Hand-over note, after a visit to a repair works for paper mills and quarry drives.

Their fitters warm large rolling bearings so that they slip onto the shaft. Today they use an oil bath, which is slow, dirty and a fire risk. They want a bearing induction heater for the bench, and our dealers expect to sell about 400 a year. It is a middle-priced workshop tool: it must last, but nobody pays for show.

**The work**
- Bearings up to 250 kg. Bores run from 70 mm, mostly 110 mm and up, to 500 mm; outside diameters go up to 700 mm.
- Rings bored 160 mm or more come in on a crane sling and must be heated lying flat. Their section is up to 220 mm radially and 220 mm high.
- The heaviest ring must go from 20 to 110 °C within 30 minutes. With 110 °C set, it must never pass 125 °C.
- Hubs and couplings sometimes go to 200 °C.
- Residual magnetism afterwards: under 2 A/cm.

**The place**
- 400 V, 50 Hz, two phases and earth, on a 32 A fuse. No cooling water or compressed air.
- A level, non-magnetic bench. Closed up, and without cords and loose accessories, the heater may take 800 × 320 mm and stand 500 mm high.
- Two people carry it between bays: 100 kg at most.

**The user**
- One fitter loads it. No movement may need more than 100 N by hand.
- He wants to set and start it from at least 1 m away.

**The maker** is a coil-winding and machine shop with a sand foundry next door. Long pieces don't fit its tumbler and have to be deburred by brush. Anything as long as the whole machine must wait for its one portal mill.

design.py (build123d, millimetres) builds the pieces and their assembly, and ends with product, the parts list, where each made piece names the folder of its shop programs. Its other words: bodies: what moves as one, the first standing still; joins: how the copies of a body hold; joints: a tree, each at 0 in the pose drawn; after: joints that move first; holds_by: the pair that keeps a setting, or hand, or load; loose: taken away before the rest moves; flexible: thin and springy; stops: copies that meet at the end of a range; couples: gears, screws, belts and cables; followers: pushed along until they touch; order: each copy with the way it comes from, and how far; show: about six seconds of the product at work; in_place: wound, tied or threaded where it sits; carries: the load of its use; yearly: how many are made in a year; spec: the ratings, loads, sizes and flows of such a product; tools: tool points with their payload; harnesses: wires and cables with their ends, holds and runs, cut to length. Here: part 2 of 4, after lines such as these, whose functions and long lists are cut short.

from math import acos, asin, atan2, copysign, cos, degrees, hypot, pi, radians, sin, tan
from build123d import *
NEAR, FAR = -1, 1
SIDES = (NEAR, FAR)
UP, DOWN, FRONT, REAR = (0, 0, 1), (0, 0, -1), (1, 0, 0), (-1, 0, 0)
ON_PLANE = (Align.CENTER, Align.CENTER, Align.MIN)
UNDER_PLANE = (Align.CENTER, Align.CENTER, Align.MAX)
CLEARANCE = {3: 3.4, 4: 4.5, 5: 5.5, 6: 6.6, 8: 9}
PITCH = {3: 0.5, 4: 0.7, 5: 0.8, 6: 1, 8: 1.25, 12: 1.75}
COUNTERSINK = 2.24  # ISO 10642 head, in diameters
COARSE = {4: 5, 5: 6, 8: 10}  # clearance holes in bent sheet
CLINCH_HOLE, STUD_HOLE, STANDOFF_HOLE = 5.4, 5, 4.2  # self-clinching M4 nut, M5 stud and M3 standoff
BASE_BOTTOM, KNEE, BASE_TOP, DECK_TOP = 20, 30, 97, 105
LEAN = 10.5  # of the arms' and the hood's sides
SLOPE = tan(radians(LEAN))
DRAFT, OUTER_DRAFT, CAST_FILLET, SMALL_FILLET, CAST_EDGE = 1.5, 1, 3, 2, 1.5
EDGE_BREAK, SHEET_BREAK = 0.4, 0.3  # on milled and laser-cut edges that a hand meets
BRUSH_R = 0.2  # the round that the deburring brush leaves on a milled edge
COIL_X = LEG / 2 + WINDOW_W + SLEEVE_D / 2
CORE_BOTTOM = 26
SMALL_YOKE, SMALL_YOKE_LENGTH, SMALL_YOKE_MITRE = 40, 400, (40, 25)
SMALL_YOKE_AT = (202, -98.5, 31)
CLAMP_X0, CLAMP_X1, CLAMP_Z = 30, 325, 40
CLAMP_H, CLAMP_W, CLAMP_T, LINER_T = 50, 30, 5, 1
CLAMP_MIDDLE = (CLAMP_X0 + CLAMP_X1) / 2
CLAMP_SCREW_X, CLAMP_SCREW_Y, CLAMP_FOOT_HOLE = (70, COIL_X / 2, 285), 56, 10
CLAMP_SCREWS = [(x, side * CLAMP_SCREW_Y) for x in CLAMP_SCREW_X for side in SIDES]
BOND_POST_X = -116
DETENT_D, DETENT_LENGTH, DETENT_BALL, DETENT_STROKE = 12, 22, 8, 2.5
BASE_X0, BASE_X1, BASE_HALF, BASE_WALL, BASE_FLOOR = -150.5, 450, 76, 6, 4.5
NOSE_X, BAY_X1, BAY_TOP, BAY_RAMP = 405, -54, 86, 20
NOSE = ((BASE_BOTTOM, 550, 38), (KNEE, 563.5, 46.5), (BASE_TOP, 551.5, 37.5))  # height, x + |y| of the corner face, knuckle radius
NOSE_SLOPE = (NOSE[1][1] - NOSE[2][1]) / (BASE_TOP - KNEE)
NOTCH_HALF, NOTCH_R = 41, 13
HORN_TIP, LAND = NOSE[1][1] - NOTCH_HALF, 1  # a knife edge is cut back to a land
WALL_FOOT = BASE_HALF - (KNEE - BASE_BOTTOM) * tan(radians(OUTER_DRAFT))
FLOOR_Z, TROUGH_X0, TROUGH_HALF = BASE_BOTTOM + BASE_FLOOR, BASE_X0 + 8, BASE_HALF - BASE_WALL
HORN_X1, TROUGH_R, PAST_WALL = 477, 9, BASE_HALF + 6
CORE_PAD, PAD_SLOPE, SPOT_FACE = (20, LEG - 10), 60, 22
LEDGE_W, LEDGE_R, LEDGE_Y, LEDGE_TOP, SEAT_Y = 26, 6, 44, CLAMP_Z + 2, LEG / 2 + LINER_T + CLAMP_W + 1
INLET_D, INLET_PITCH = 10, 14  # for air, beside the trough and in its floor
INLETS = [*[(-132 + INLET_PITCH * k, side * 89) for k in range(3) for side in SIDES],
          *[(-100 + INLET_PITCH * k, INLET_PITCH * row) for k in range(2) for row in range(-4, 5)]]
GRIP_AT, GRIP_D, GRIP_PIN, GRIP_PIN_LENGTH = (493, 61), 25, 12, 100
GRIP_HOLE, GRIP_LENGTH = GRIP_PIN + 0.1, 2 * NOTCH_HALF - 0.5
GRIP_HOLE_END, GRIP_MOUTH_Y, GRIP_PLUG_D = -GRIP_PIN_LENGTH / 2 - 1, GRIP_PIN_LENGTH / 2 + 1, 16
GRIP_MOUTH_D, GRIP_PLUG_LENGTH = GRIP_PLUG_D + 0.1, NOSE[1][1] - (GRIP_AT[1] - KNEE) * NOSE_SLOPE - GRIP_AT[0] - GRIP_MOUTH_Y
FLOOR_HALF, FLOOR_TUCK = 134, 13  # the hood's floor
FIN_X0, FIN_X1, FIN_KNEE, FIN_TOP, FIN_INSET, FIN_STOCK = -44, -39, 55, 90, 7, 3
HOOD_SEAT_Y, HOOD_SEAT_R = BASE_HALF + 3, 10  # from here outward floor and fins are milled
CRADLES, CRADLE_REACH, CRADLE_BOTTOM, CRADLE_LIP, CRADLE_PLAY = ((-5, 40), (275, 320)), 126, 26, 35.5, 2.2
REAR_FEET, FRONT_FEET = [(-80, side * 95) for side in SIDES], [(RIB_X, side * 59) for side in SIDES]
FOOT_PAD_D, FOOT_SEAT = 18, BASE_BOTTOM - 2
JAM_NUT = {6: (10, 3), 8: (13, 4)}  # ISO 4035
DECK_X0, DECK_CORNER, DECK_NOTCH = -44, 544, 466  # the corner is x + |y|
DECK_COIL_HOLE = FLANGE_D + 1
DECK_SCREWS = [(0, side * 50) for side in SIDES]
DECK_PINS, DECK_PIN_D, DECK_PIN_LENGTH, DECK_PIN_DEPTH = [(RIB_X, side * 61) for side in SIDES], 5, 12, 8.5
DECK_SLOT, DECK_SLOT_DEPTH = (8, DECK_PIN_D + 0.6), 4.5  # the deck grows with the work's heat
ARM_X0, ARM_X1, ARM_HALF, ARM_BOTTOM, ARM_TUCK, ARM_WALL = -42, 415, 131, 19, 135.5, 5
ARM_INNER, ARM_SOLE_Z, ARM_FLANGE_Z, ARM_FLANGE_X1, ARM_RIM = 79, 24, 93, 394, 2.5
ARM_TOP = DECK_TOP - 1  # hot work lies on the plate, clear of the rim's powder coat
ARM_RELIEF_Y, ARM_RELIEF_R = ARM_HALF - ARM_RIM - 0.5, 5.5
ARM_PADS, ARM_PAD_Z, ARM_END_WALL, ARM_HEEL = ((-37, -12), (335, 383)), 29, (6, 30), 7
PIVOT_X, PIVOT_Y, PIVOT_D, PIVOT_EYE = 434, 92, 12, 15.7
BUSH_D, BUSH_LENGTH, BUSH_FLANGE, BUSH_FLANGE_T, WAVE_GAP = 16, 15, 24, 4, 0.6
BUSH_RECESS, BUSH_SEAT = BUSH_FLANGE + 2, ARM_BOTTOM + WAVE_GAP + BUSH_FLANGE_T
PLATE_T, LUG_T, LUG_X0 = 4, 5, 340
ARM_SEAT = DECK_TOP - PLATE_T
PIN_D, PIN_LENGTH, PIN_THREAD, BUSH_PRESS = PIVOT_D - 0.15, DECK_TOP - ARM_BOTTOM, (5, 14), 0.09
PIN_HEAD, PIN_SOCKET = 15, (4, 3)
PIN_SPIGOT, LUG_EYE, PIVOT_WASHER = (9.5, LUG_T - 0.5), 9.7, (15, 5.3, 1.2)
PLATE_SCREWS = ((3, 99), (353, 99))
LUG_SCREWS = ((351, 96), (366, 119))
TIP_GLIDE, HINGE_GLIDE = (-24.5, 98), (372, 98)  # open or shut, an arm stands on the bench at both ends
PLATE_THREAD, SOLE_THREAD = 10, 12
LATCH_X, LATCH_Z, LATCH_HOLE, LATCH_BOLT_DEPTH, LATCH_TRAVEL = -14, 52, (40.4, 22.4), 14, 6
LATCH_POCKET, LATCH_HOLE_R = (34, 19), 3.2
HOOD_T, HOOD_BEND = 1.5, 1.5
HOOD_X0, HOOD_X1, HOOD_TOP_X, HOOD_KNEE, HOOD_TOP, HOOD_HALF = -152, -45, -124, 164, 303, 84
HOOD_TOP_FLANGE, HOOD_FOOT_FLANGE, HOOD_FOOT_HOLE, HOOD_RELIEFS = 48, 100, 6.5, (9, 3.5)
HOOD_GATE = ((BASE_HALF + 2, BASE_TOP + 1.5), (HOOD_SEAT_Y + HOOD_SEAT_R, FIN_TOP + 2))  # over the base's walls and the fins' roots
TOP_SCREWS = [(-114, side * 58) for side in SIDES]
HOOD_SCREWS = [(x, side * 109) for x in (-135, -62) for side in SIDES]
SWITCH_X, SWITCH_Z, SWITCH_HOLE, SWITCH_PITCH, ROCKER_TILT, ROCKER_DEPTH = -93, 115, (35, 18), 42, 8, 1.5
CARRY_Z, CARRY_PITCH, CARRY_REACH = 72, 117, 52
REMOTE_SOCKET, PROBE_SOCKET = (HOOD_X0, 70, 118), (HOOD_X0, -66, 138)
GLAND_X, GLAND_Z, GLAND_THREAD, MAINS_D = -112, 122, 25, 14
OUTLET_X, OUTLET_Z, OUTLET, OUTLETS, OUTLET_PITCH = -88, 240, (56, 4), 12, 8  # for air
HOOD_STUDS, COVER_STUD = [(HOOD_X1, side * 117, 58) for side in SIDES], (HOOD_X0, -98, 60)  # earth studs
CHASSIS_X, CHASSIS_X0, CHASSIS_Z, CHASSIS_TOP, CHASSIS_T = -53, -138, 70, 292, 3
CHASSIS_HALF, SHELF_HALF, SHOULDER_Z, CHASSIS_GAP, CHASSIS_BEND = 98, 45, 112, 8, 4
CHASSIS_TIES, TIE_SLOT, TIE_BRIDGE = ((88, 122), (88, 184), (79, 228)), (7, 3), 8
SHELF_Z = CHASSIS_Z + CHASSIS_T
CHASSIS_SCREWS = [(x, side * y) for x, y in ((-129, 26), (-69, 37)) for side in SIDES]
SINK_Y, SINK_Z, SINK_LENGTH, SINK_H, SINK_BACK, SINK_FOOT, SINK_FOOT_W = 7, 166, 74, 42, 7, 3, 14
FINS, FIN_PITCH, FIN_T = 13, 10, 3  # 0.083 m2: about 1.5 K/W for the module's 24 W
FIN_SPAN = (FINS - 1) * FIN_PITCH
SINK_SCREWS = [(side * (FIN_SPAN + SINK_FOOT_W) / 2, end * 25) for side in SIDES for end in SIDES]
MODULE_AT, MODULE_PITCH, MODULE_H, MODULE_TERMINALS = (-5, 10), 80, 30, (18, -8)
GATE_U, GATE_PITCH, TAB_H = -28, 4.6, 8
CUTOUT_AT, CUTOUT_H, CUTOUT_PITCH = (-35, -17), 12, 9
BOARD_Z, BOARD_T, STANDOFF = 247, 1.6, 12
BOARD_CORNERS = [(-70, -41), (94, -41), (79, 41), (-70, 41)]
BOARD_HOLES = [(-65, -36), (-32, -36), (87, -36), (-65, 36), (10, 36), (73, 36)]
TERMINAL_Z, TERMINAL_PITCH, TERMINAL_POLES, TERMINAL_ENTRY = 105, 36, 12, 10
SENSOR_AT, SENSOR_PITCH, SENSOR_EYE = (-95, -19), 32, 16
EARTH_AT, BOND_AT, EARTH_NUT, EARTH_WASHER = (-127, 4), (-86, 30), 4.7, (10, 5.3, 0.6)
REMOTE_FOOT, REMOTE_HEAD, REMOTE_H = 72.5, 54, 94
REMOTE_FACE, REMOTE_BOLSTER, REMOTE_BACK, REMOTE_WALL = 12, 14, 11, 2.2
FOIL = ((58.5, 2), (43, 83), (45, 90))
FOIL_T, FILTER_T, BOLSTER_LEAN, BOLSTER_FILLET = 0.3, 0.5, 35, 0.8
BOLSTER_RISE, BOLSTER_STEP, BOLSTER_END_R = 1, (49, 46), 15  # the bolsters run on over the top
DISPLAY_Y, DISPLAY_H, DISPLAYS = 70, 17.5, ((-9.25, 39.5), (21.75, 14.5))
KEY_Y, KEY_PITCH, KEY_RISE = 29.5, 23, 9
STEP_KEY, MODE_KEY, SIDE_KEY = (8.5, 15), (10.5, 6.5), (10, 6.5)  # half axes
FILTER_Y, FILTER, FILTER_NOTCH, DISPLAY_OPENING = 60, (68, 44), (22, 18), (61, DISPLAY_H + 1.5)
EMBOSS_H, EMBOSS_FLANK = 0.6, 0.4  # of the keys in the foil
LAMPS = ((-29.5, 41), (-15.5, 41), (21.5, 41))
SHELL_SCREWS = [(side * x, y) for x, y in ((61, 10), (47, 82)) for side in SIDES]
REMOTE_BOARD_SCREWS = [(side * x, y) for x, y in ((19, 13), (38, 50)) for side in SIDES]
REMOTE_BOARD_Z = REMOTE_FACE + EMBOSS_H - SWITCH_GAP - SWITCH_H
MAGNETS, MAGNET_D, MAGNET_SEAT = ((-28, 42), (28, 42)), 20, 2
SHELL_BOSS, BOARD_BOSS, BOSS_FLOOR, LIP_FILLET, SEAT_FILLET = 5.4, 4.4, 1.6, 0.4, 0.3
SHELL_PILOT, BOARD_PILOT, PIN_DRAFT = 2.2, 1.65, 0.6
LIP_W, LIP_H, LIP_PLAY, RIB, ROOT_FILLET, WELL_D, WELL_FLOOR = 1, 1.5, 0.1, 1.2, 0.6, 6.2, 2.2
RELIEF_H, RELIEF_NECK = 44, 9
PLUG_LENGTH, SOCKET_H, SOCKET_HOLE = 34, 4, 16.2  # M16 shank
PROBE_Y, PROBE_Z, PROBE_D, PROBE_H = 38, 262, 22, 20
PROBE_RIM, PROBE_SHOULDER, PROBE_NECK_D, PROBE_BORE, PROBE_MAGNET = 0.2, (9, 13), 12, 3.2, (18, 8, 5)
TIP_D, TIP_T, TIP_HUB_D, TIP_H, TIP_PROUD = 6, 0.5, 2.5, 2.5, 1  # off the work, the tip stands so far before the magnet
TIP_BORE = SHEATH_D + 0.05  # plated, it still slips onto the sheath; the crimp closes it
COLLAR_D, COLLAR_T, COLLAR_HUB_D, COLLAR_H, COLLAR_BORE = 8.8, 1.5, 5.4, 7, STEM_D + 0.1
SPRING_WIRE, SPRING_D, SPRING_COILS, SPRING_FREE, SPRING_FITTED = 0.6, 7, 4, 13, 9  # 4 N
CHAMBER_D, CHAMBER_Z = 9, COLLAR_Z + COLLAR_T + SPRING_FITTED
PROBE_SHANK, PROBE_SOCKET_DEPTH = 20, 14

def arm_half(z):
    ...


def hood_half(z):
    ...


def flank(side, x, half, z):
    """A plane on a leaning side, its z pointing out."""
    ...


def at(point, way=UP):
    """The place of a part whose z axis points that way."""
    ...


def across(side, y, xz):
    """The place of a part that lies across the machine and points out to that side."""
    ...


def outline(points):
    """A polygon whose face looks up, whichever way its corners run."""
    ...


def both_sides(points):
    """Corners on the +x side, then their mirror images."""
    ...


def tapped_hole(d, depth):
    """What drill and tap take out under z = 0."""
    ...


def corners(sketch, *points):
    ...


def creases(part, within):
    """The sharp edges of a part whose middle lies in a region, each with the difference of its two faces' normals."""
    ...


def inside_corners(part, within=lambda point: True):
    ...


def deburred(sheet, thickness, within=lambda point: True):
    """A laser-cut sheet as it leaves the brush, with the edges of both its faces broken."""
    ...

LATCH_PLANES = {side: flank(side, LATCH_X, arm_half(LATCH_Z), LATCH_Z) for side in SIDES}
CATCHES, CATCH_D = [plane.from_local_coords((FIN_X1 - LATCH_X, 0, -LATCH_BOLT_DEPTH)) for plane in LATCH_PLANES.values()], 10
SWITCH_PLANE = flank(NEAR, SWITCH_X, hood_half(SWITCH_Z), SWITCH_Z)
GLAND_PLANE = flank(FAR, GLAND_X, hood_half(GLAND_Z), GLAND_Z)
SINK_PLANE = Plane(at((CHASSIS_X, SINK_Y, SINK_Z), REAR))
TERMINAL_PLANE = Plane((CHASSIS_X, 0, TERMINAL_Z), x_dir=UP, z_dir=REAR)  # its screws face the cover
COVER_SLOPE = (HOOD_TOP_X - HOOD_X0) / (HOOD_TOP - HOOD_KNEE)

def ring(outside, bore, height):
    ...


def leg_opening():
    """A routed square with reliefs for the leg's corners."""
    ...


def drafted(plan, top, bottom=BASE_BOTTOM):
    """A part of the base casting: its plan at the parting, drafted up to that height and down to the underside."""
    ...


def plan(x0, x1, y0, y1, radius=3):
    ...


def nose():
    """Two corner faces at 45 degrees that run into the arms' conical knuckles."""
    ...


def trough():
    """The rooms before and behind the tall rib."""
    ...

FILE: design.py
def cradles():
    """Two shelves with lips for the small yoke."""
    x, y, z = SMALL_YOKE_AT
    reach = SMALL_YOKE_LENGTH / 2 + CRADLE_PLAY
    with BuildPart() as shelves:
        for x0, x1 in CRADLES:
            add(drafted(plan(x0, x1, -CRADLE_REACH, -TROUGH_HALF), CRADLE_LIP, CRADLE_BOTTOM))
        with BuildPart(mode=Mode.SUBTRACT) as bed:
            extrude(Pos(0, 0, z) * plan(x - reach, x + reach, y - SMALL_YOKE / 2 - CRADLE_PLAY, 0), amount=CRADLE_LIP - z + 1, taper=-DRAFT)
            fillet(bed.faces().sort_by(Axis.Z)[0].edges(), SMALL_FILLET)
    return shelves.part


def base_outside():
    wide = FLOOR_HALF + CAST_FILLET
    with BuildPart() as body:
        add(drafted(plan(2 * BASE_X0, BASE_X1, -BASE_HALF, BASE_HALF), BASE_TOP))
        # the hood's floor, and fins that close the arms' ends and catch their latches
        extrude(Pos(0, 0, BASE_BOTTOM) * plan(2 * BASE_X0, (FIN_X0 + FIN_X1) / 2, -2 * wide, 2 * wide), amount=KNEE - BASE_BOTTOM)
        add(drafted(plan(FIN_X0 - FIN_STOCK, FIN_X1, -2 * wide, 2 * wide, SMALL_FILLET), FIN_TOP))
        with Locations((BASE_X0, 0)):
            Box(2 * BASE_X1, 2 * wide, DECK_TOP, align=(Align.MIN, Align.CENTER, Align.MIN), mode=Mode.INTERSECT)
        fillet(inside_corners(body.part), SMALL_FILLET)
        with BuildSketch(Plane.YZ):
            shoulder = FLOOR_HALF - (FIN_KNEE - KNEE) * tan(radians(OUTER_DRAFT))
            add(outline(both_sides([(FLOOR_HALF - FLOOR_TUCK, BASE_BOTTOM), (FLOOR_HALF, KNEE), (shoulder, FIN_KNEE), (arm_half(BASE_TOP) - FIN_INSET, BASE_TOP)])))
        extrude(amount=BASE_X1, both=True, mode=Mode.INTERSECT)
        add([nose(), cradles()])
        fillet(inside_corners(body.part, lambda point: FIN_X1 + CAST_FILLET < point.X < PIVOT_X), SMALL_FILLET)
    return body.part


def base_casting():
    """An open trough, parted at the knee. No rib crosses the core's window, so it is no shorted turn."""
    with BuildPart() as base:
        add(base_outside())
        add(trough(), mode=Mode.SUBTRACT)
        with BuildSketch(Plane.XZ) as bay:  # the walls are lower under the hood
            add(outline([(2 * BASE_X0, BAY_TOP), (BAY_X1, BAY_TOP), (BAY_X1 + (DECK_TOP - BAY_TOP) * tan(radians(BAY_RAMP)), DECK_TOP), (2 * BASE_X0, DECK_TOP)]))
            fillet(corners(bay, (BAY_X1, BAY_TOP)), CAST_FILLET)
        extrude(amount=BASE_HALF, both=True, mode=Mode.SUBTRACT)
        with BuildSketch(Plane.XY.offset(CORE_BOTTOM)):  # pads under the core
            with Locations([(x, 0) for x in CLAMP_SCREW_X]):
                RectangleRounded(*CORE_PAD, CAST_FILLET)
        extrude(amount=FLOOR_Z - CORE_BOTTOM - 0.5, taper=-PAD_SLOPE)
        with BuildSketch(Plane.XY.offset(FOOT_SEAT)):  # pads for the feet's lock nuts
            with Locations(*REAR_FEET, *FRONT_FEET):
                Circle(FOOT_PAD_D / 2)
        extrude(amount=BASE_BOTTOM - FOOT_SEAT + 0.5, taper=-PAD_SLOPE)
    return base.part


def make_base():
    """Machined on the top, the pads, ledges and posts, the hood's seats, the end face, under the knuckles and in the notch for the hand."""
    with BuildPart() as base:
        add(base_casting())
        for side in SIDES:
            extrude(Pos(0, 0, KNEE) * plan(2 * BASE_X0, FIN_X0, side * HOOD_SEAT_Y, side * 2 * FLOOR_HALF, HOOD_SEAT_R), amount=BASE_TOP, mode=Mode.SUBTRACT)
        extrude(plan(BASE_X1, 2 * BASE_X1, -NOTCH_HALF, NOTCH_HALF, NOTCH_R), amount=DECK_TOP, mode=Mode.SUBTRACT)
        with Locations((CLAMP_MIDDLE, 0, CLAMP_Z)):
            Box(CLAMP_X1 - CLAMP_X0, 2 * SEAT_Y, CLAMP_H, align=ON_PLANE, mode=Mode.SUBTRACT)
        with Locations([(BOND_POST_X, 0, CLAMP_Z), *[(x, y, CHASSIS_Z) for x, y in CHASSIS_SCREWS]]):
            Cylinder(SPOT_FACE / 2, SPOT_FACE, align=ON_PLANE, mode=Mode.SUBTRACT)
        with Locations([at((PIVOT_X, side * PIVOT_Y, BASE_BOTTOM), DOWN) for side in SIDES]):
            CounterBoreHole(BUSH_D / 2, BUSH_RECESS / 2, BUSH_SEAT - BASE_BOTTOM, depth=BASE_TOP - BASE_BOTTOM)
        with Locations(across(FAR, GRIP_HOLE_END, GRIP_AT)):
            Cylinder(GRIP_HOLE / 2, 2 * GRIP_PIN_LENGTH, align=ON_PLANE, mode=Mode.SUBTRACT)
        with Locations(across(FAR, GRIP_MOUTH_Y, GRIP_AT)):
            Cylinder(GRIP_MOUTH_D / 2, GRIP_PIN_LENGTH, align=ON_PLANE, mode=Mode.SUBTRACT)
        with Locations([at(point, FRONT) for point in CATCHES]):
            Hole(CATCH_D / 2, FIN_X1 - FIN_X0)
        with Locations([at((x, y, BASE_BOTTOM), DOWN) for x, y in INLETS]):
            CounterSinkHole(INLET_D / 2, INLET_D / 2 + EDGE_BREAK, KNEE - BASE_BOTTOM, counter_sink_angle=90)
        with Locations([(x, y, BASE_TOP) for x, y in DECK_PINS]):
            Hole(DECK_PIN_D / 2, DECK_PIN_DEPTH)
        for d, points, way, depth in BASE_TAPS:
            with Locations([at(point, way) for point in points]):
                add(tapped_hole(d, depth), mode=Mode.SUBTRACT)
        for d, places in BASE_TAP_EXITS:
            with Locations([at((x, y, BASE_BOTTOM), DOWN) for x, y in places]):
                CounterSinkHole(d / 2, d / 2 + EDGE_BREAK, PITCH[d], counter_sink_angle=90)
        add(profile_cut(*HORN_LANDS), mode=Mode.SUBTRACT)
        for within in (lambda point: point.X > BASE_X1 - 0.1 and abs(point.Y) < NOTCH_HALF + 0.1,  # the notch for the grip
                       lambda point: min(abs(point.X - x) for x in (FIN_X1, NOSE_X)) < 1 and abs(point.Y) > PAST_WALL and point.Z < KNEE - 1,  # under fins and nose
                       lambda point: abs(point.X - FIN_X0) < 0.1 and abs(point.Y) > FLOOR_HALF - FIN_INSET and point.Z > FIN_KNEE,  # the fins' milled shoulders
                       lambda point: point.X < BASE_X0 + 0.1 and point.Z < KNEE - 1):  # the end of the hood's floor
            fillet([edge for edge in creases(base.part, within) if not edge.is_closed], BRUSH_R)
        add([profile_cut(*cut) for cut in BASE_BREAKS], mode=Mode.SUBTRACT)
    return base.part


def profile_cut(axis, section, start, end):
    return extrude((Plane.YZ if axis == "X" else Plane.ZX).offset(start) * outline(section), amount=end - start, mode=Mode.PRIVATE)


# Knife edges get a land, and the long edges that a hand meets a chamfer: axis, section, from and to
HORN_LANDS = ("Y", [*[(z, reach - NOTCH_HALF - LAND) for z, reach, _ in NOSE], (BASE_TOP + 1, HORN_TIP + 1), (BASE_BOTTOM - 1, HORN_TIP + 1)], -BASE_HALF, BASE_HALF)
FOOT_BREAK = ((-2 - EDGE_BREAK, -2), (2, -2), (2, 2 + EDGE_BREAK))  # outward and upward from the edge
RIM_BREAK = ((-LAND - EDGE_BREAK - 2, 2), (2, 2), (2, -2), (-LAND, -2), (-LAND, -EDGE_BREAK))
BASE_BREAKS = [("X", [(side * (y + out), z + up) for out, up in section], start, end) for side in SIDES for y, z, section, start, end in (
    (WALL_FOOT, BASE_BOTTOM, FOOT_BREAK, FIN_X1 + BASE_WALL, NOSE_X - BASE_WALL),
    (FLOOR_HALF, KNEE, RIM_BREAK, BASE_X0, FIN_X0 - FIN_STOCK))]
BASE_TAPS = [  # thread, mouths, the way out, depth
    (8, [(x, y, CLAMP_Z) for x, y in CLAMP_SCREWS], UP, CLAMP_Z - BASE_BOTTOM + 3),
    (8, [(x, y, FOOT_SEAT) for x, y in (*REAR_FEET, *FRONT_FEET)], DOWN, 17),
    (8, [(BASE_X0, side * CARRY_PITCH / 2, CARRY_Z) for side in SIDES], REAR, 16),
    (5, [(x, y, BASE_TOP) for x, y in DECK_SCREWS], UP, 10),
    (5, [(x, y, CHASSIS_Z) for x, y in CHASSIS_SCREWS], UP, 11),
    (5, [(BOND_POST_X, 0, CLAMP_Z)], UP, 12),
    (5, [(x, y, KNEE) for x, y in HOOD_SCREWS], UP, KNEE - BASE_BOTTOM + 2),
]
BASE_TAP_EXITS = ((8, CLAMP_SCREWS), (5, HOOD_SCREWS))  # countersunk where they break through the underside


def make_deck():
    """No metal passes through it under the work, where a ring would close a loop through the base. That end lies on two pins
    in blind slots, and the coil's sleeve clamps it. It lifts off over the coil."""
    with BuildPart() as deck:
        with BuildSketch(Plane.XY.offset(BASE_TOP)) as sheet:
            edge = [(DECK_X0, BASE_HALF), (DECK_CORNER - BASE_HALF, BASE_HALF), (DECK_CORNER - NOTCH_HALF, NOTCH_HALF), (DECK_NOTCH, NOTCH_HALF)]
            add(outline([*edge, *[(x, -y) for x, y in reversed(edge)]]))
            fillet(corners(sheet, *[(DECK_NOTCH, side * NOTCH_HALF) for side in SIDES]), 3.2)
            fillet(sheet.vertices().group_by(Axis.X)[-1], 1)
            add(leg_opening(), mode=Mode.SUBTRACT)
            with Locations((COIL_X, 0)):
                Circle(DECK_COIL_HOLE / 2, mode=Mode.SUBTRACT)
        extrude(amount=DECK_TOP - BASE_TOP)
        with BuildSketch(Plane.XY.offset(BASE_TOP)):
            with Locations(DECK_PINS):
                SlotOverall(*DECK_SLOT)
        extrude(amount=DECK_SLOT_DEPTH, mode=Mode.SUBTRACT)
        with Locations([(x, y, DECK_TOP) for x, y in DECK_SCREWS]):
            CounterSinkHole(CLEARANCE[5] / 2, 5 * COUNTERSINK / 2, counter_sink_angle=90)
    return deck.part


def make_carrying_grip():
    with BuildPart() as grip:
        Cylinder(GRIP_D / 2, GRIP_LENGTH)
        Hole(GRIP_HOLE / 2)
        chamfer(grip.edges().filter_by(GeomType.CIRCLE), 0.5)
    return grip.part


def make_grip_plug():
    """Shuts the grip's pin in, flush with the far corner face; it lies along y from its inner end."""
    with BuildPart() as plug:
        with BuildSketch(Plane.ZX):
            Circle(GRIP_PLUG_D / 2)
        extrude(amount=GRIP_PLUG_LENGTH + GRIP_PLUG_D)
        split(bisect_by=Plane((0, GRIP_PLUG_LENGTH, 0), z_dir=(1, 1, NOSE_SLOPE)), keep=Keep.BOTTOM)
    return plug.part


# ---------------------------------------------------------------- support arms

def arm_casting():
    """The near hand: a channel, open toward the base, with a rebate for its top plate."""
    brow, knee, heel = (-arm_half(ARM_TOP), ARM_TOP), (-arm_half(KNEE), KNEE), (-ARM_TUCK, ARM_BOTTOM)
    inner_knee, inner_top = (ARM_WALL - arm_half(KNEE + 2), KNEE + 2), (ARM_WALL - arm_half(ARM_FLANGE_Z), ARM_FLANGE_Z)
    with BuildPart() as part:
        with BuildSketch(Plane.YZ.offset(ARM_X0)) as section:
            add(outline([brow, knee, heel, (ARM_HEEL - ARM_TUCK, ARM_BOTTOM), inner_knee, inner_top,
                         (-ARM_INNER, ARM_FLANGE_Z + 1.5), (-ARM_INNER, ARM_SEAT), (ARM_RIM - ARM_HALF, ARM_SEAT), (ARM_RIM - ARM_HALF, ARM_TOP)]))
            fillet(corners(section, knee, inner_knee, inner_top), 3)
            fillet(corners(section, brow), 1.5)
        extrude(amount=ARM_X1 - ARM_X0)
        # the lower flange joins the two pads, and passes under the small yoke's cradles
        with BuildSketch(Plane.YZ.offset(ARM_PADS[0][1])):
            add(outline([(-ARM_INNER, ARM_BOTTOM), (-ARM_INNER, ARM_SOLE_Z - 1), (-ARM_TUCK, ARM_SOLE_Z), (3 - ARM_TUCK, ARM_BOTTOM)]))
        extrude(amount=ARM_PADS[1][0] - ARM_PADS[0][1])
        for x0, x1 in ARM_PADS:
            with BuildSketch(Plane.YZ.offset(x0)):
                add(outline([(-ARM_INNER, ARM_BOTTOM), (-ARM_INNER, ARM_PAD_Z - 1.5), (ARM_WALL - arm_half(KNEE), ARM_PAD_Z), (3 - ARM_TUCK, ARM_BOTTOM)]))
            extrude(amount=x1 - x0)
        # the end wall leads the load from the flange down to the glide; the latch's bolt passes beside it
        with Locations((ARM_PADS[0][0], -ARM_INNER, ARM_BOTTOM)):
            Box(*ARM_END_WALL, ARM_SEAT - ARM_BOTTOM, align=(Align.MIN, Align.MAX, Align.MIN))
        fillet(inside_corners(part.part, lambda point: point.Z < BASE_TOP), CAST_FILLET)
    return part.part


def arm(side):
    with BuildPart() as part:
        add(arm_casting())
        # only the wall passes round the knuckle
        extrude(plan(ARM_FLANGE_X1, PIVOT_X, -ARM_RELIEF_Y, 0, ARM_RELIEF_R), amount=ARM_SEAT, mode=Mode.SUBTRACT)
        with BuildSketch(LATCH_PLANES[NEAR]):
            RectangleRounded(*LATCH_HOLE, LATCH_HOLE_R)
        extrude(amount=ARM_WALL + 1, both=True, mode=Mode.SUBTRACT)
        with Locations([(x, -y, ARM_SEAT) for x, y in PLATE_SCREWS]):
            Hole(2.5, PLATE_THREAD)
        for d, places in ((5, LUG_SCREWS), (6, (TIP_GLIDE, HINGE_GLIDE))):
            with Locations([at((x, -y, ARM_BOTTOM), DOWN) for x, y in places]):
                Hole(d / 2, SOLE_THREAD)
        if side == FAR:
            mirror(about=Plane.XZ, mode=Mode.REPLACE)
    return part.part


def make_near_arm():
    return arm(NEAR)


def make_far_arm():
    return arm(FAR)


def eye_strap(x0, half):
    """A strip along the near arm, from x0 to an eye round the pivot; its outer corner runs in to the eye along a tangent."""
    corner = (ARM_X1 + 3, -half)
    dx, dy = corner[0] - PIVOT_X, corner[1] + PIVOT_Y
    turn = atan2(dy, dx) + acos(PIVOT_EYE / hypot(dx, dy))
    touch = (PIVOT_X + PIVOT_EYE * cos(turn), PIVOT_EYE * sin(turn) - PIVOT_Y)
    inner = PIVOT_EYE - PIVOT_Y
    with BuildSketch() as strap:
        with BuildLine():
            Polyline((PIVOT_X, inner), (x0, inner), (x0, -half), corner, touch)
            ThreePointArc(touch, (PIVOT_X + PIVOT_EYE, -PIVOT_Y), (PIVOT_X, inner))
        make_face()
    return strap.sketch


def arm_plate(side):
    """The non-magnetic face that the bearing lies on, and the upper eye of the hinge."""
    with BuildPart() as plate:
        extrude(Pos(0, 0, DECK_TOP) * eye_strap(ARM_X0, ARM_HALF - ARM_RIM - 0.3), amount=PLATE_T, dir=DOWN)
        with Locations([(x, -y, DECK_TOP) for x, y in PLATE_SCREWS]):
            CounterSinkHole(CLEARANCE[5] / 2, 5 * COUNTERSINK / 2, counter_sink_angle=90)
        with Locations((PIVOT_X, -PIVOT_Y, DECK_TOP)):
            CounterSinkHole(PIVOT_D / 2, PIN_HEAD / 2, counter_sink_angle=90)
        if side == FAR:
            mirror(about=Plane.XZ, mode=Mode.REPLACE)
    return plate.part


def make_near_arm_plate():
    return deburred(arm_plate(NEAR), PLATE_T)


def make_far_arm_plate():
    return deburred(arm_plate(FAR), PLATE_T)


def make_hinge_lug():
    """The lower eye of the hinge. It lies about its middle plane, and is turned over for the far arm."""
    with BuildPart() as lug:
        extrude(eye_strap(LUG_X0, ARM_HALF), amount=LUG_T / 2, both=True)
        for d, places in ((CLEARANCE[5], LUG_SCREWS), (CLEARANCE[6], [HINGE_GLIDE]), (LUG_EYE, [(PIVOT_X, PIVOT_Y)])):
            with Locations([(x, -y) for x, y in places]):
                Hole(d / 2)
    return lug.part


def make_pivot_pin():
    """It passes through both eyes: its head is sunk in the arm's plate, and a screw draws the lug up to its shoulder at z = 0."""
    (spigot_d, spigot_length), (flats, depth) = PIN_SPIGOT, PIN_SOCKET
    with BuildPart() as pivot:
        Cylinder(PIN_D / 2, PIN_LENGTH, align=ON_PLANE)
        Cylinder(spigot_d / 2, spigot_length, align=UNDER_PLANE)
        chamfer(pivot.edges().sort_by(Axis.Z)[0], 0.5)
        with Locations((0, 0, PIN_LENGTH)):
            Cone(PIN_D / 2, PIN_HEAD / 2, (PIN_HEAD - PIN_D) / 2, align=UNDER_PLANE)
            Hole(flats / 2, depth + 2)
        with BuildSketch(Plane.XY.offset(PIN_LENGTH)):
            RegularPolygon(flats / 2, 6, major_radius=False)
        extrude(amount=-depth, mode=Mode.SUBTRACT)
        with Locations(at((0, 0, -spigot_length), DOWN)):
            add(tapped_hole(*PIN_THREAD), mode=Mode.SUBTRACT)
    return pivot.part


def make_pivot_bush():
    """It also insulates: a bearing on both arms closes no loop through the base."""
    with BuildPart() as bush:
        Cylinder(BUSH_FLANGE / 2, BUSH_FLANGE_T, align=ON_PLANE)
        Cylinder((BUSH_D + BUSH_PRESS) / 2, BUSH_LENGTH, align=UNDER_PLANE)
        Hole(PIVOT_D / 2)
        rims = bush.edges().filter_by(GeomType.CIRCLE).group_by(Axis.Z)
        chamfer([*rims[0], *rims[-1]], 0.5)
    return bush.part


# ---------------------------------------------------------------- hood

def folded(points, thickness, radius):
    """The section of a bent sheet: the points run round its outside, with the metal on their left."""
    points = [Vector(p) for p in points]
    normals = [Vector(0, 0, 1).cross(b - a).normalized() for a, b in zip(points, points[1:])]
    inner = [p + (m + n) * (thickness / (1 + m.dot(n))) for p, m, n in zip(points, normals[:1] + normals, normals + normals[-1:])]
    with BuildSketch() as section:
        add(outline((p.X, p.Y) for p in (*points, *inner[::-1])))
        fillet(corners(section, *[(p.X, p.Y) for p in inner[1:-1]]), radius)
        fillet(corners(section, *[(p.X, p.Y) for p in points[1:-1]]), radius + thickness)
    return section.sketch


def bent_hood():
    """Front wall and two leaning sides in one sheet, with flanges turned in at top and bottom."""
    bend, top, rear = HOOD_BEND + HOOD_T, HOOD_TOP - HOOD_T, HOOD_X0 + HOOD_T + 0.2
    side_plane = flank(NEAR, 0, hood_half(KNEE), KNEE)
    length = (top - KNEE) / cos(radians(LEAN))
    inset = bend / cos(radians(LEAN))
    with BuildPart() as hood:
        side_wall = folded([(-HOOD_TOP_FLANGE, top), (-hood_half(top), top), (-hood_half(KNEE), KNEE), (-HOOD_FOOT_FLANGE, KNEE)], HOOD_T, HOOD_BEND)
        extrude(Plane.YZ.offset(rear) * side_wall, amount=HOOD_X1 - bend - 0.5 - rear, dir=FRONT)
        with BuildSketch(Plane.XZ):
            add(outline([(rear, HOOD_KNEE), (rear + (top - 8 - HOOD_KNEE) * COVER_SLOPE, top - 8), (HOOD_TOP_X + bend, top - bend), (HOOD_TOP_X + bend, HOOD_TOP), (rear, HOOD_TOP)]))
        extrude(amount=2 * HOOD_HALF, mode=Mode.SUBTRACT)
        # the upright bend, between the reliefs at its ends; the lower one lets the punch pass the foot flange
        corner = Plane(side_plane.from_local_coords((HOOD_X1, HOOD_RELIEFS[0], 0)), x_dir=FRONT, z_dir=side_plane.y_dir)
        with BuildSketch(corner):
            with Locations((-bend, bend)):
                Circle(bend)
                Circle(HOOD_BEND, mode=Mode.SUBTRACT)
                Rectangle(bend, bend, align=(Align.MIN, Align.MAX), mode=Mode.INTERSECT)
            with Locations((-bend, 0)):
                Rectangle(1, HOOD_T, align=(Align.MAX, Align.MIN))
        extrude(amount=length - sum(HOOD_RELIEFS))
        with BuildSketch(Plane.YZ.offset(HOOD_X1 - HOOD_T)):
            low, high, ((gate, lintel), (root, step)) = KNEE + HOOD_T, top - 0.2, HOOD_GATE
            add(outline([(0, lintel), (-gate, lintel), (-gate, step), (-root, step), (-root, low), (inset - hood_half(low), low), (inset - hood_half(high), high), (0, high)]))
        extrude(amount=HOOD_T)
        mirror(about=Plane.XZ)
        with Locations([(x, y, top) for x, y in TOP_SCREWS]):
            Hole(CLINCH_HOLE / 2, bend)
        with Locations([(x, y, KNEE) for x, y in HOOD_SCREWS]):
            Hole(HOOD_FOOT_HOLE / 2, bend)
        with Locations([at(stud, REAR) for stud in HOOD_STUDS]):
            Hole(STUD_HOLE / 2, bend)
        with BuildSketch(SWITCH_PLANE):
            Rectangle(*SWITCH_HOLE)
            with GridLocations(SWITCH_PITCH, 0, 2, 1):
                Circle(CLEARANCE[3] / 2)
        with BuildSketch(GLAND_PLANE):
            Circle(GLAND_THREAD / 2 + 0.25)
        with BuildSketch(flank(FAR, OUTLET_X, hood_half(OUTLET_Z), OUTLET_Z)):
            with GridLocations(0, OUTLET_PITCH, 1, OUTLETS):
                SlotOverall(*OUTLET)
        extrude(amount=bend, both=True, mode=Mode.SUBTRACT)
    return hood.part


def make_hood():
    """Its edges are broken up to the reliefs of the two upright corners."""
    relief = 2 * HOOD_T + 2
    return deburred(bent_hood(), HOOD_T, lambda point: point.X < HOOD_X1 - relief or abs(point.Y) < hood_half(point.Z) - relief and point.X > HOOD_X1 - 2 * HOOD_T)


def bent_cover():
    """End face and top in one steel sheet; the remote and the probe park on it by their magnets."""
    shoulder = HOOD_TOP - 3
    with BuildPart() as cover:
        section = folded([(HOOD_X1, HOOD_TOP), (HOOD_TOP_X, HOOD_TOP), (HOOD_X0, HOOD_KNEE), (HOOD_X0, KNEE - 1)], HOOD_T, HOOD_BEND)
        extrude(Plane.XZ * section, amount=2 * HOOD_HALF, both=True)
        with BuildSketch(Plane.YZ) as end_view:
            add(outline(both_sides([(hood_half(KNEE), KNEE), (hood_half(shoulder), shoulder), (hood_half(shoulder), HOOD_TOP + 1)])))
            fillet(end_view.vertices().group_by(Axis.Y)[0], 3)
        extrude(amount=2 * HOOD_X0, mode=Mode.INTERSECT)
        with Locations([(x, y, HOOD_TOP) for x, y in TOP_SCREWS]):
            Hole(COARSE[4] / 2, HOOD_T)
        with Locations([at((HOOD_X0, side * CARRY_PITCH / 2, CARRY_Z), REAR) for side in SIDES]):
            Hole(COARSE[8] / 2, HOOD_T)
        for point, d in ((REMOTE_SOCKET, SOCKET_HOLE), (PROBE_SOCKET, PROBE_SHANK + 0.2), (COVER_STUD, STUD_HOLE)):
            with Locations(at(point, REAR)):
                Hole(d / 2, HOOD_T)
    return cover.part


def make_hood_cover():
    return deburred(bent_cover(), HOOD_T)

# ---------------------------------------------------------------- electrics

def chassis_blank():
    """An upright wall for terminal block, heat sink and board, and a shelf for earth studs and current transformer."""
    back = CHASSIS_X + CHASSIS_T
    with BuildPart() as plate:
        extrude(Plane.XZ * folded([(CHASSIS_X0, CHASSIS_Z), (back, CHASSIS_Z), (back, CHASSIS_TOP + 1)], CHASSIS_T, CHASSIS_BEND), amount=CHASSIS_HALF + 1, both=True)
        with BuildSketch(Plane.YZ) as end_view:
            knee = HOOD_TOP - (CHASSIS_HALF + CHASSIS_GAP - HOOD_HALF) / SLOPE
            add(outline(both_sides([(SHELF_HALF, 0), (SHELF_HALF, SHOULDER_Z), (CHASSIS_HALF, SHOULDER_Z), (CHASSIS_HALF, knee), (hood_half(CHASSIS_TOP) - CHASSIS_GAP, CHASSIS_TOP)])))
            fillet(end_view.vertices(), 4)
            with Locations(*CHASSIS_TIES), GridLocations(TIE_BRIDGE, 0, 2, 1):
                SlotOverall(*TIE_SLOT, rotation=90, mode=Mode.SUBTRACT)
        extrude(amount=HOOD_X0, mode=Mode.INTERSECT)
        with Locations([(x, y, SHELF_Z) for x, y in CHASSIS_SCREWS]):
            Hole(COARSE[5] / 2, CHASSIS_T)
        with Locations((*EARTH_AT, SHELF_Z), (*BOND_AT, SHELF_Z)):
            Hole(STUD_HOLE / 2, CHASSIS_T)
        with Locations(at((CHASSIS_X, 0, BOARD_Z), REAR)), Locations(BOARD_HOLES):
            Hole(STANDOFF_HOLE / 2, CHASSIS_T)
    return plate.part


def make_chassis_plate():
    with BuildPart() as plate:
        add(chassis_blank())
        with Locations(CHASSIS_NUTS):
            Hole(CLINCH_HOLE / 2, CHASSIS_T)
    return plate.part


SINK_POINTS = [tuple(SINK_PLANE.from_local_coords(uv)) for uv in SINK_SCREWS]
TERMINAL_POINTS = [tuple(TERMINAL_PLANE.from_local_coords((end * TERMINAL_PITCH / 2, 0))) for end in SIDES]
SHELF_POINTS = [(SENSOR_AT[0] + end * SENSOR_PITCH / 2, SENSOR_AT[1], SHELF_Z) for end in SIDES]
CHASSIS_NUTS = [*[at((x + CHASSIS_T, y, z), FRONT) for x, y, z in (*SINK_POINTS, *TERMINAL_POINTS)], *[at((x, y, CHASSIS_Z), DOWN) for x, y, _ in SHELF_POINTS]]
SINK_TAPS = [*[(5, (MODULE_AT[0] + end * MODULE_PITCH / 2, MODULE_AT[1])) for end in SIDES], (4, CUTOUT_AT)]  # each opens between two fins


def sink_section():
    """It stands on its two outer fins, which end in feet."""
    with BuildSketch() as section:
        with Locations((0, SINK_H - SINK_BACK / 2)):
            Rectangle(FIN_SPAN + FIN_T, SINK_BACK)
        with Locations((0, SINK_H / 2 + 1)), GridLocations(FIN_PITCH, 0, FINS - 2, 1):
            Rectangle(FIN_T, SINK_H - 2)
        with Locations((0, SINK_H / 2)), GridLocations(FIN_SPAN, 0, 2, 1):
            Rectangle(FIN_T, SINK_H)
        with Locations((0, SINK_FOOT / 2)), GridLocations(FIN_SPAN + SINK_FOOT_W - FIN_T, 0, 2, 1):
            Rectangle(SINK_FOOT_W, SINK_FOOT)
        fillet(section.vertices(), 0.8)
    return section.sketch


def make_heat_sink():
    """An extrusion, fitted with its fins upright."""
    with BuildPart() as sink:
        extrude(Plane.XZ * sink_section(), amount=SINK_LENGTH / 2, both=True)
        with Locations(SINK_SCREWS):
            Hole(CLEARANCE[4] / 2)
        for d, place in SINK_TAPS:
            with Locations(place):
                Hole(d / 2)
    return sink.part


def make_power_board():
    """Fuses, control supply, firing and trip circuits, snubber, and the inputs for probe, current and overheating."""
    with BuildPart() as board:
        with BuildSketch() as sheet:
            add(outline(BOARD_CORNERS))
            fillet(sheet.vertices(), 2)
            with Locations(BOARD_HOLES):
                Circle(1.6, mode=Mode.SUBTRACT)
        extrude(amount=BOARD_T)
    return board.part


# ---------------------------------------------------------------- remote control and probe

def remote_outline(inset=0.0):
    with BuildSketch() as sketch:
        crest = REMOTE_H + BOLSTER_RISE
        add(outline(both_sides([(REMOTE_FOOT, 0), (REMOTE_HEAD, crest), *zip(BOLSTER_STEP, (crest, REMOTE_H))])))
        fillet(sketch.vertices(), 4.5)
        if inset:
            offset(amount=-inset)
    return sketch.sketch


def keys(play=0.0):
    """Power, mode and start in a row; plus above and minus below."""
    with BuildSketch() as sketch:
        with Locations((0, KEY_Y + KEY_RISE), (0, KEY_Y - KEY_RISE)):
            Ellipse(*[half + play for half in STEP_KEY])
        with Locations((0, KEY_Y)):
            Rectangle(KEY_PITCH, 2 * (KEY_RISE - play), mode=Mode.SUBTRACT)
            Ellipse(*[half + play for half in MODE_KEY])
            with GridLocations(2 * KEY_PITCH, 0, 2, 1):
                Ellipse(*[half + play for half in SIDE_KEY])
    return sketch.sketch


def filter_outline(play=0.0):
    with BuildSketch() as sketch:
        with Locations((0, FILTER_Y)):
            RectangleRounded(*[size + 2 * play for size in FILTER], 2)
        with Locations((0, FILTER_Y - FILTER[1] / 2)):
            RectangleRounded(FILTER_NOTCH[0] - 2 * play, 2 * (FILTER_NOTCH[1] - play), 4, mode=Mode.SUBTRACT)
    return sketch.sketch


def boss(d, height):
    """A moulded boss from its free end at z = 0 to its root."""
    with BuildPart() as part:
        Cone(d / 2, d / 2 + height * tan(radians(1)), height, align=ON_PLANE)
    return part.part


def seat(floor, depth, taper=0):
    """The room of a moulded recess, rounded at its floor."""
    with BuildPart() as room:
        extrude(floor, amount=depth, taper=taper)
        fillet(room.faces().sort_by(Axis.Z)[0].edges(), SEAT_FILLET)
    return room.part


def disc(d):
    return Face(Wire.make_circle(d / 2))


def pilot_hole(d, depth):
    """A cored hole for a tapping screw, from its mouth at z = 0 to its floor, where it is d across."""
    return at((0, 0, depth), DOWN) * seat(disc(d), depth, -PIN_DRAFT)


def waisted(foot, waist, head):
    """An outline that follows the rounded ends of the bolsters."""
    face = outline(both_sides([foot, waist, head]))
    return face.fillet_2d(BOLSTER_END_R, corners(face, *both_sides([waist])))


def field(grown):
    """The face between the two bolsters."""
    return waisted((FOIL[0][0] + 1.3 + grown, -2), (FOIL[1][0] + 0.5 + grown, FOIL[1][1]), (FOIL[2][0] + 2.3 + grown, REMOTE_H + 2))


def front_body(inset, under):
    """The front shell's form as a solid, so far inside its sides and under its face."""
    with BuildPart() as body:
        extrude(remote_outline(inset), amount=REMOTE_BOLSTER - under, taper=DRAFT)
        fillet(body.faces().sort_by(Axis.Z)[-1].edges(), 3.5 - under)
        with BuildPart(mode=Mode.SUBTRACT) as hollow:
            extrude(Pos(0, 0, REMOTE_FACE - under) * field(under / 2), amount=3, taper=-BOLSTER_LEAN)
            if not under:
                fillet(hollow.faces().sort_by(Axis.Z)[0].edges(), BOLSTER_FILLET)
    return body.part


def boss_ribs(depth, start):
    """They tie the screw bosses to the side walls, from a level under the lip to that depth."""
    with BuildPart() as ribs:
        for x, y in SHELL_SCREWS:
            wall = REMOTE_FOOT - (REMOTE_FOOT - REMOTE_HEAD) * y / REMOTE_H - REMOTE_WALL / 2 - 0.3
            side = NEAR if x < 0 else FAR
            with BuildSketch(Plane.XY.offset(depth)):
                with Locations((side * (abs(x) + start + wall) / 2, y)):
                    Rectangle(wall - abs(x) - start, RIB)
            extrude(amount=(LIP_H + 1) * depth / abs(depth) - depth, taper=0.7)
        fillet(ribs.edges().filter_by(Axis.X).group_by(lambda edge: abs(edge.center().Z))[0], RIB / 3)
    return ribs.part


def cord_hole(length=4):
    with BuildPart() as hole:
        with Locations(across(FAR, REMOTE_H - REMOTE_WALL - 1, (0, 0))):
            Cylinder(RELIEF_NECK / 2, length, align=ON_PLANE)
    return hole.part


def make_remote_front():
    """A rebate in its rim takes the lip of the back."""
    inside = REMOTE_FACE - REMOTE_WALL
    with BuildPart() as shell:
        add(front_body(0, 0))
        add(front_body(REMOTE_WALL, REMOTE_WALL), mode=Mode.SUBTRACT)
        extrude(remote_outline(REMOTE_WALL - LIP_W - LIP_PLAY), amount=LIP_H + 0.2, taper=DRAFT, mode=Mode.SUBTRACT)
        rim, step = shell.faces().filter_by(Plane.XY).sort_by(Axis.Z)[:2]
        fillet([*rim.inner_wires()[0].edges(), *step.outer_wire().edges()], LIP_FILLET)
        add(boss_ribs(REMOTE_FACE, 2))
        with Locations(SHELL_SCREWS):
            add(boss(SHELL_BOSS, REMOTE_FACE - 0.1))
            add(pilot_hole(SHELL_PILOT, REMOTE_BOLSTER - BOSS_FLOOR), mode=Mode.SUBTRACT)
        with Locations([(x, y, REMOTE_BOARD_Z) for x, y in REMOTE_BOARD_SCREWS]):
            add(boss(BOARD_BOSS, inside - REMOTE_BOARD_Z + 0.5))
            add(pilot_hole(BOARD_PILOT, inside - REMOTE_BOARD_Z), mode=Mode.SUBTRACT)
        fillet(inside_corners(shell.part, lambda point: LIP_H + 0.5 < point.Z < REMOTE_FACE - 0.1), ROOT_FILLET)
        add(seat(Pos(0, 0, REMOTE_FACE - FILTER_T) * filter_outline(SEAT_FILLET), FILTER_T), mode=Mode.SUBTRACT)
        with BuildSketch(Plane.XY.offset(inside)):
            add(keys(0.25))
            with Locations((0, DISPLAY_Y)):
                RectangleRounded(*DISPLAY_OPENING, 1.5)
            with Locations(*LAMPS):
                Circle(1.75)
        extrude(amount=REMOTE_WALL, mode=Mode.SUBTRACT)
        add(cord_hole(), mode=Mode.SUBTRACT)
    return shell.part


def screw_wells():
    with BuildPart() as wells:
        with Locations([at((x, y, -WELL_FLOOR), DOWN) for x, y in SHELL_SCREWS]):
            add(seat(disc(WELL_D), REMOTE_BACK, -OUTER_DRAFT))
    return wells.part


def make_remote_back():
    """Its two magnets park the remote on the hood."""
    inside = REMOTE_BACK - REMOTE_WALL
    with BuildPart() as shell:
        extrude(remote_outline(), amount=-REMOTE_BACK, taper=DRAFT)
        fillet(shell.faces().sort_by(Axis.Z)[0].edges(), 2.5)
        with BuildPart(mode=Mode.SUBTRACT) as room:
            extrude(remote_outline(REMOTE_WALL), amount=-inside, taper=DRAFT)
            fillet(room.faces().sort_by(Axis.Z)[0].edges(), 1)
        with BuildPart():
            extrude(remote_outline(REMOTE_WALL - LIP_W), amount=LIP_H, taper=DRAFT)
            extrude(remote_outline(REMOTE_WALL), amount=LIP_H, mode=Mode.SUBTRACT)
        rim, crest = shell.faces().filter_by(Plane.XY).sort_by(Axis.Z)[-2:]
        fillet([*rim.inner_wires()[0].edges(), *crest.outer_wire().edges()], LIP_FILLET)
        with Locations((0, REMOTE_H)):
            Box(RELIEF_NECK + 6, 8, LIP_H, align=ON_PLANE, mode=Mode.SUBTRACT)
        add(boss_ribs(-inside - 0.5, 4))
        with Locations([at((x, y, 0), DOWN) for x, y in SHELL_SCREWS]):
            add(boss(WELL_D + 2.8, inside + 0.5))
            Hole(1.6)
        add(screw_wells(), mode=Mode.SUBTRACT)
        with Locations([at((x, y, MAGNET_SEAT - inside), DOWN) for x, y in MAGNETS]):
            add(boss(MAGNET_D + 2.6, MAGNET_SEAT + 0.5))
        fillet(inside_corners(shell.part, lambda point: point.Z < -WELL_FLOOR - 0.1), ROOT_FILLET)
        with Locations([(x, y, -inside) for x, y in MAGNETS]):
            add(seat(disc(MAGNET_D + 0.4), MAGNET_SEAT), mode=Mode.SUBTRACT)
        add(cord_hole(), mode=Mode.SUBTRACT)
    return shell.part


def foil_blank():
    """The red filter, bonded behind it, closes its windows."""
    with BuildSketch() as blank:
        add(waisted(*FOIL))
        for x, width in DISPLAYS:
            with Locations((x, DISPLAY_Y)):
                RectangleRounded(width, DISPLAY_H, 2.5, mode=Mode.SUBTRACT)
        with Locations(*LAMPS):
            Circle(1.75, mode=Mode.SUBTRACT)
    return blank.sketch


def key_pillows(skin=0.0):
    """The room under the embossed keys, or their outside over so thick a skin."""
    grown = skin * tan(atan2(EMBOSS_H, EMBOSS_FLANK) / 2)
    crowns = (Pos(0, 0, skin + EMBOSS_H) * keys(grown - EMBOSS_FLANK)).faces()
    with BuildPart() as pillows:
        for root in (Pos(0, 0, skin) * keys(grown)).faces():
            loft([root, crowns.sort_by_distance(root.center())[0]], ruled=True)
    return pillows.part


def make_keypad_foil():
    """One unbroken membrane; each key is a low pillow over the stem of a switch."""
    with BuildPart() as foil:
        extrude(foil_blank(), amount=FOIL_T)
        add(key_pillows(FOIL_T))
        add(key_pillows(), mode=Mode.SUBTRACT)
    return foil.part


def make_display_filter():
    with BuildPart() as pane:
        extrude(filter_outline(), amount=FILTER_T)
    return pane.part


KEY_POINTS = [(-KEY_PITCH, KEY_Y), (0, KEY_Y), (KEY_PITCH, KEY_Y), (0, KEY_Y + KEY_RISE + 6), (0, KEY_Y - KEY_RISE - 6)]


def make_remote_board():
    """Four digits, three lamps, five switches and their driver."""
    with BuildPart() as board:
        with BuildSketch() as sheet:
            add(outline(both_sides([(52, 5), (39, 81)])))
            fillet(sheet.vertices(), 2)
            with Locations(REMOTE_BOARD_SCREWS):
                Circle(1.25, mode=Mode.SUBTRACT)
        extrude(amount=BOARD_T)
    return board.part


def make_probe_body():
    """Holds the ring magnet. The thermocouple slides in its neck, and touches it nowhere near the junction."""
    with BuildPart() as body:
        with BuildSketch(Plane.XZ):
            rim, neck = PROBE_D / 2, PROBE_NECK_D / 2
            add(outline([(0, PROBE_RIM), (rim, PROBE_RIM), (rim, PROBE_SHOULDER[0]), (neck, PROBE_SHOULDER[1]), (neck, PROBE_H), (0, PROBE_H)]))
        revolve(axis=Axis.Z)
        rims = body.edges().filter_by(GeomType.CIRCLE).sort_by(Axis.Z)
        chamfer([rims[0], rims[-1]], 0.5)
        with Locations(at((0, 0, 0), DOWN)):
            CounterBoreHole(PROBE_BORE / 2, PROBE_MAGNET[0] / 2 + 0.05, PROBE_MAGNET[2], depth=PROBE_H)
            Hole(CHAMBER_D / 2, CHAMBER_Z)
    return body.part


def flanged(d, thickness, hub_d, height, bore):
    with BuildPart() as part:
        Cylinder(d / 2, thickness, align=ON_PLANE)
        Cylinder(hub_d / 2, height, align=ON_PLANE)
        Hole(bore / 2)
    return part.part


def make_probe_tip():
    """A copper shoe of 0.2 g, crimped on the junction, with air all round it: it lags the ring by about 2 s."""
    return flanged(TIP_D, TIP_T, TIP_HUB_D, TIP_H, TIP_BORE)


def make_probe_collar():
    """The spring's seat on the thermocouple's stem. Off the work, it comes to rest on the magnet."""
    return flanged(COLLAR_D, COLLAR_T, COLLAR_HUB_D, COLLAR_H, COLLAR_BORE)


def make_probe_spring():
    """Presses the tip on the work."""
    return ring(SPRING_D, SPRING_D - 2 * SPRING_WIRE, SPRING_FITTED)


# ---------------------------------------------------------------- bought parts

def screw(profile, d, length, socket, top):
    """A head's profile turned about z over a shank that points to -z, with a hexagon socket or a cross recess."""
    with BuildPart() as part:
        with BuildSketch(Plane.XZ):
            add(outline([(0, -length), (0.4 * d, -length), (d / 2, 0.1 * d - length), *profile, (0, top)]))
        revolve(axis=Axis.Z)
        with BuildSketch(Plane.XY.offset(top)):
            if socket:
                RegularPolygon(socket / 2, 6, major_radius=False)
            else:
                Rectangle(d, 0.22 * d)
                Rectangle(0.22 * d, d)
        extrude(amount=-0.4 * d, mode=Mode.SUBTRACT)
    return part.part


def cap_screw(d, length):
    r, socket = {4: (3.5, 3), 5: (4.25, 4), 8: (6.5, 6)}[d]
    return screw([(d / 2, 0), (r, 0), (r, 0.9 * d), (0.9 * r, d)], d, length, socket, d)


def countersunk_screw(d, length):
    r = COUNTERSINK * d / 2
    return screw([(d / 2, d / 2 - r), (r, 0)], d, length, {3: 2, 4: 2.5, 5: 3, 6: 4}[d], 0)


def button_screw(d, length):
    r, socket = {4: (3.8, 2.5), 5: (4.75, 3)}[d]
    return screw([(d / 2, 0), (r, 0), (r, 0.08 * d), (0.9 * r, 0.22 * d), (0.7 * r, 0.42 * d), (0.46 * r, 0.55 * d)], d, length, socket, 0.55 * d)


def set_screw(d, length):
    return screw([(d / 2, 0)], d, length, d / 2, 0)


def pan_screw(d, length):
    r = 0.94 * d
    return screw([(d / 2, 0), (r, 0), (r, 0.4 * d), (0.6 * r, 0.8 * d)], d, length, 0, 0.8 * d)


def hexagon(flats, height, bore=0):
    with BuildPart() as part:
        with BuildSketch():
            RegularPolygon(flats / 2, 6, major_radius=False)
        extrude(amount=height)
        if bore:
            Hole(bore / 2)
    return part.part


def make_core_bolt():
    with BuildPart() as bolt:
        add(hexagon(13, 5.3))
        Cylinder(4, 100, align=UNDER_PLANE)
    return bolt.part


def make_lock_nut():
    with BuildPart() as nut:
        add(hexagon(13, 6.8))
        Cylinder(5.8, 9.2, align=ON_PLANE)
        Hole(4)
    return nut.part


def make_clinch_nut():
    with BuildPart() as nut:
        Cylinder(3.95, 2, align=ON_PLANE)
        Cylinder(CLINCH_HOLE / 2, 0.9, align=UNDER_PLANE)
        Hole(2)
    return nut.part


def pin(d, length):
    with BuildPart() as part:
        Cylinder(d / 2, length, align=ON_PLANE)
        chamfer(part.edges().filter_by(GeomType.CIRCLE), min(d, length) / 10)
    return part.part


def spring_pin(d, length):
    return ring(d + 0.04, 0.64 * d, length)


def studded(d, height, thread, length):
    """A round body on z = 0 with a stud that points to -z."""
    with BuildPart() as part:
        Cylinder(d / 2, height, align=ON_PLANE)
        fillet(part.edges().sort_by(Axis.Z)[-1], 1.5)
        Cylinder(thread / 2, length, align=UNDER_PLANE)
    return part.part


def levelling_foot(d, height, thread, length):
    """It stands on z = 0, with a hexagon for the spanner under its stud."""
    flats, neck = JAM_NUT[thread][0], 3
    with BuildPart() as foot:
        with Locations(at((0, 0, height - neck), DOWN)):
            add(studded(d, height - neck, thread, neck + length))
        with Locations((0, 0, height - neck)):
            add(hexagon(flats, neck))
    return foot.part


def make_detent_plunger():
    """Its mouth, rolled over the ball, is z = 0; its spring is inside the unit."""
    ball = DETENT_BALL / 2
    with BuildPart() as body:
        with Locations((0, 0, DETENT_LENGTH)):
            add(set_screw(DETENT_D, DETENT_LENGTH))
        with BuildSketch(Plane.XZ):
            with Locations((0, ball - DETENT_STROKE / 2)):
                SlotCenterToCenter(DETENT_STROKE, DETENT_BALL + 0.06, rotation=90)
            split(bisect_by=Plane.YZ)
        revolve(axis=Axis.Z, mode=Mode.SUBTRACT)
    return body.part


def with_tabs(d, height, thread, length, width, pitch):
    """A studded body with two flat tabs on top."""
    with BuildPart() as part:
        add(studded(d, height, thread, length))
        with Locations((0, 0, height)), GridLocations(pitch, 0, 2, 1):
            Box(0.8, width, TAB_H, align=ON_PLANE)
    return part.part
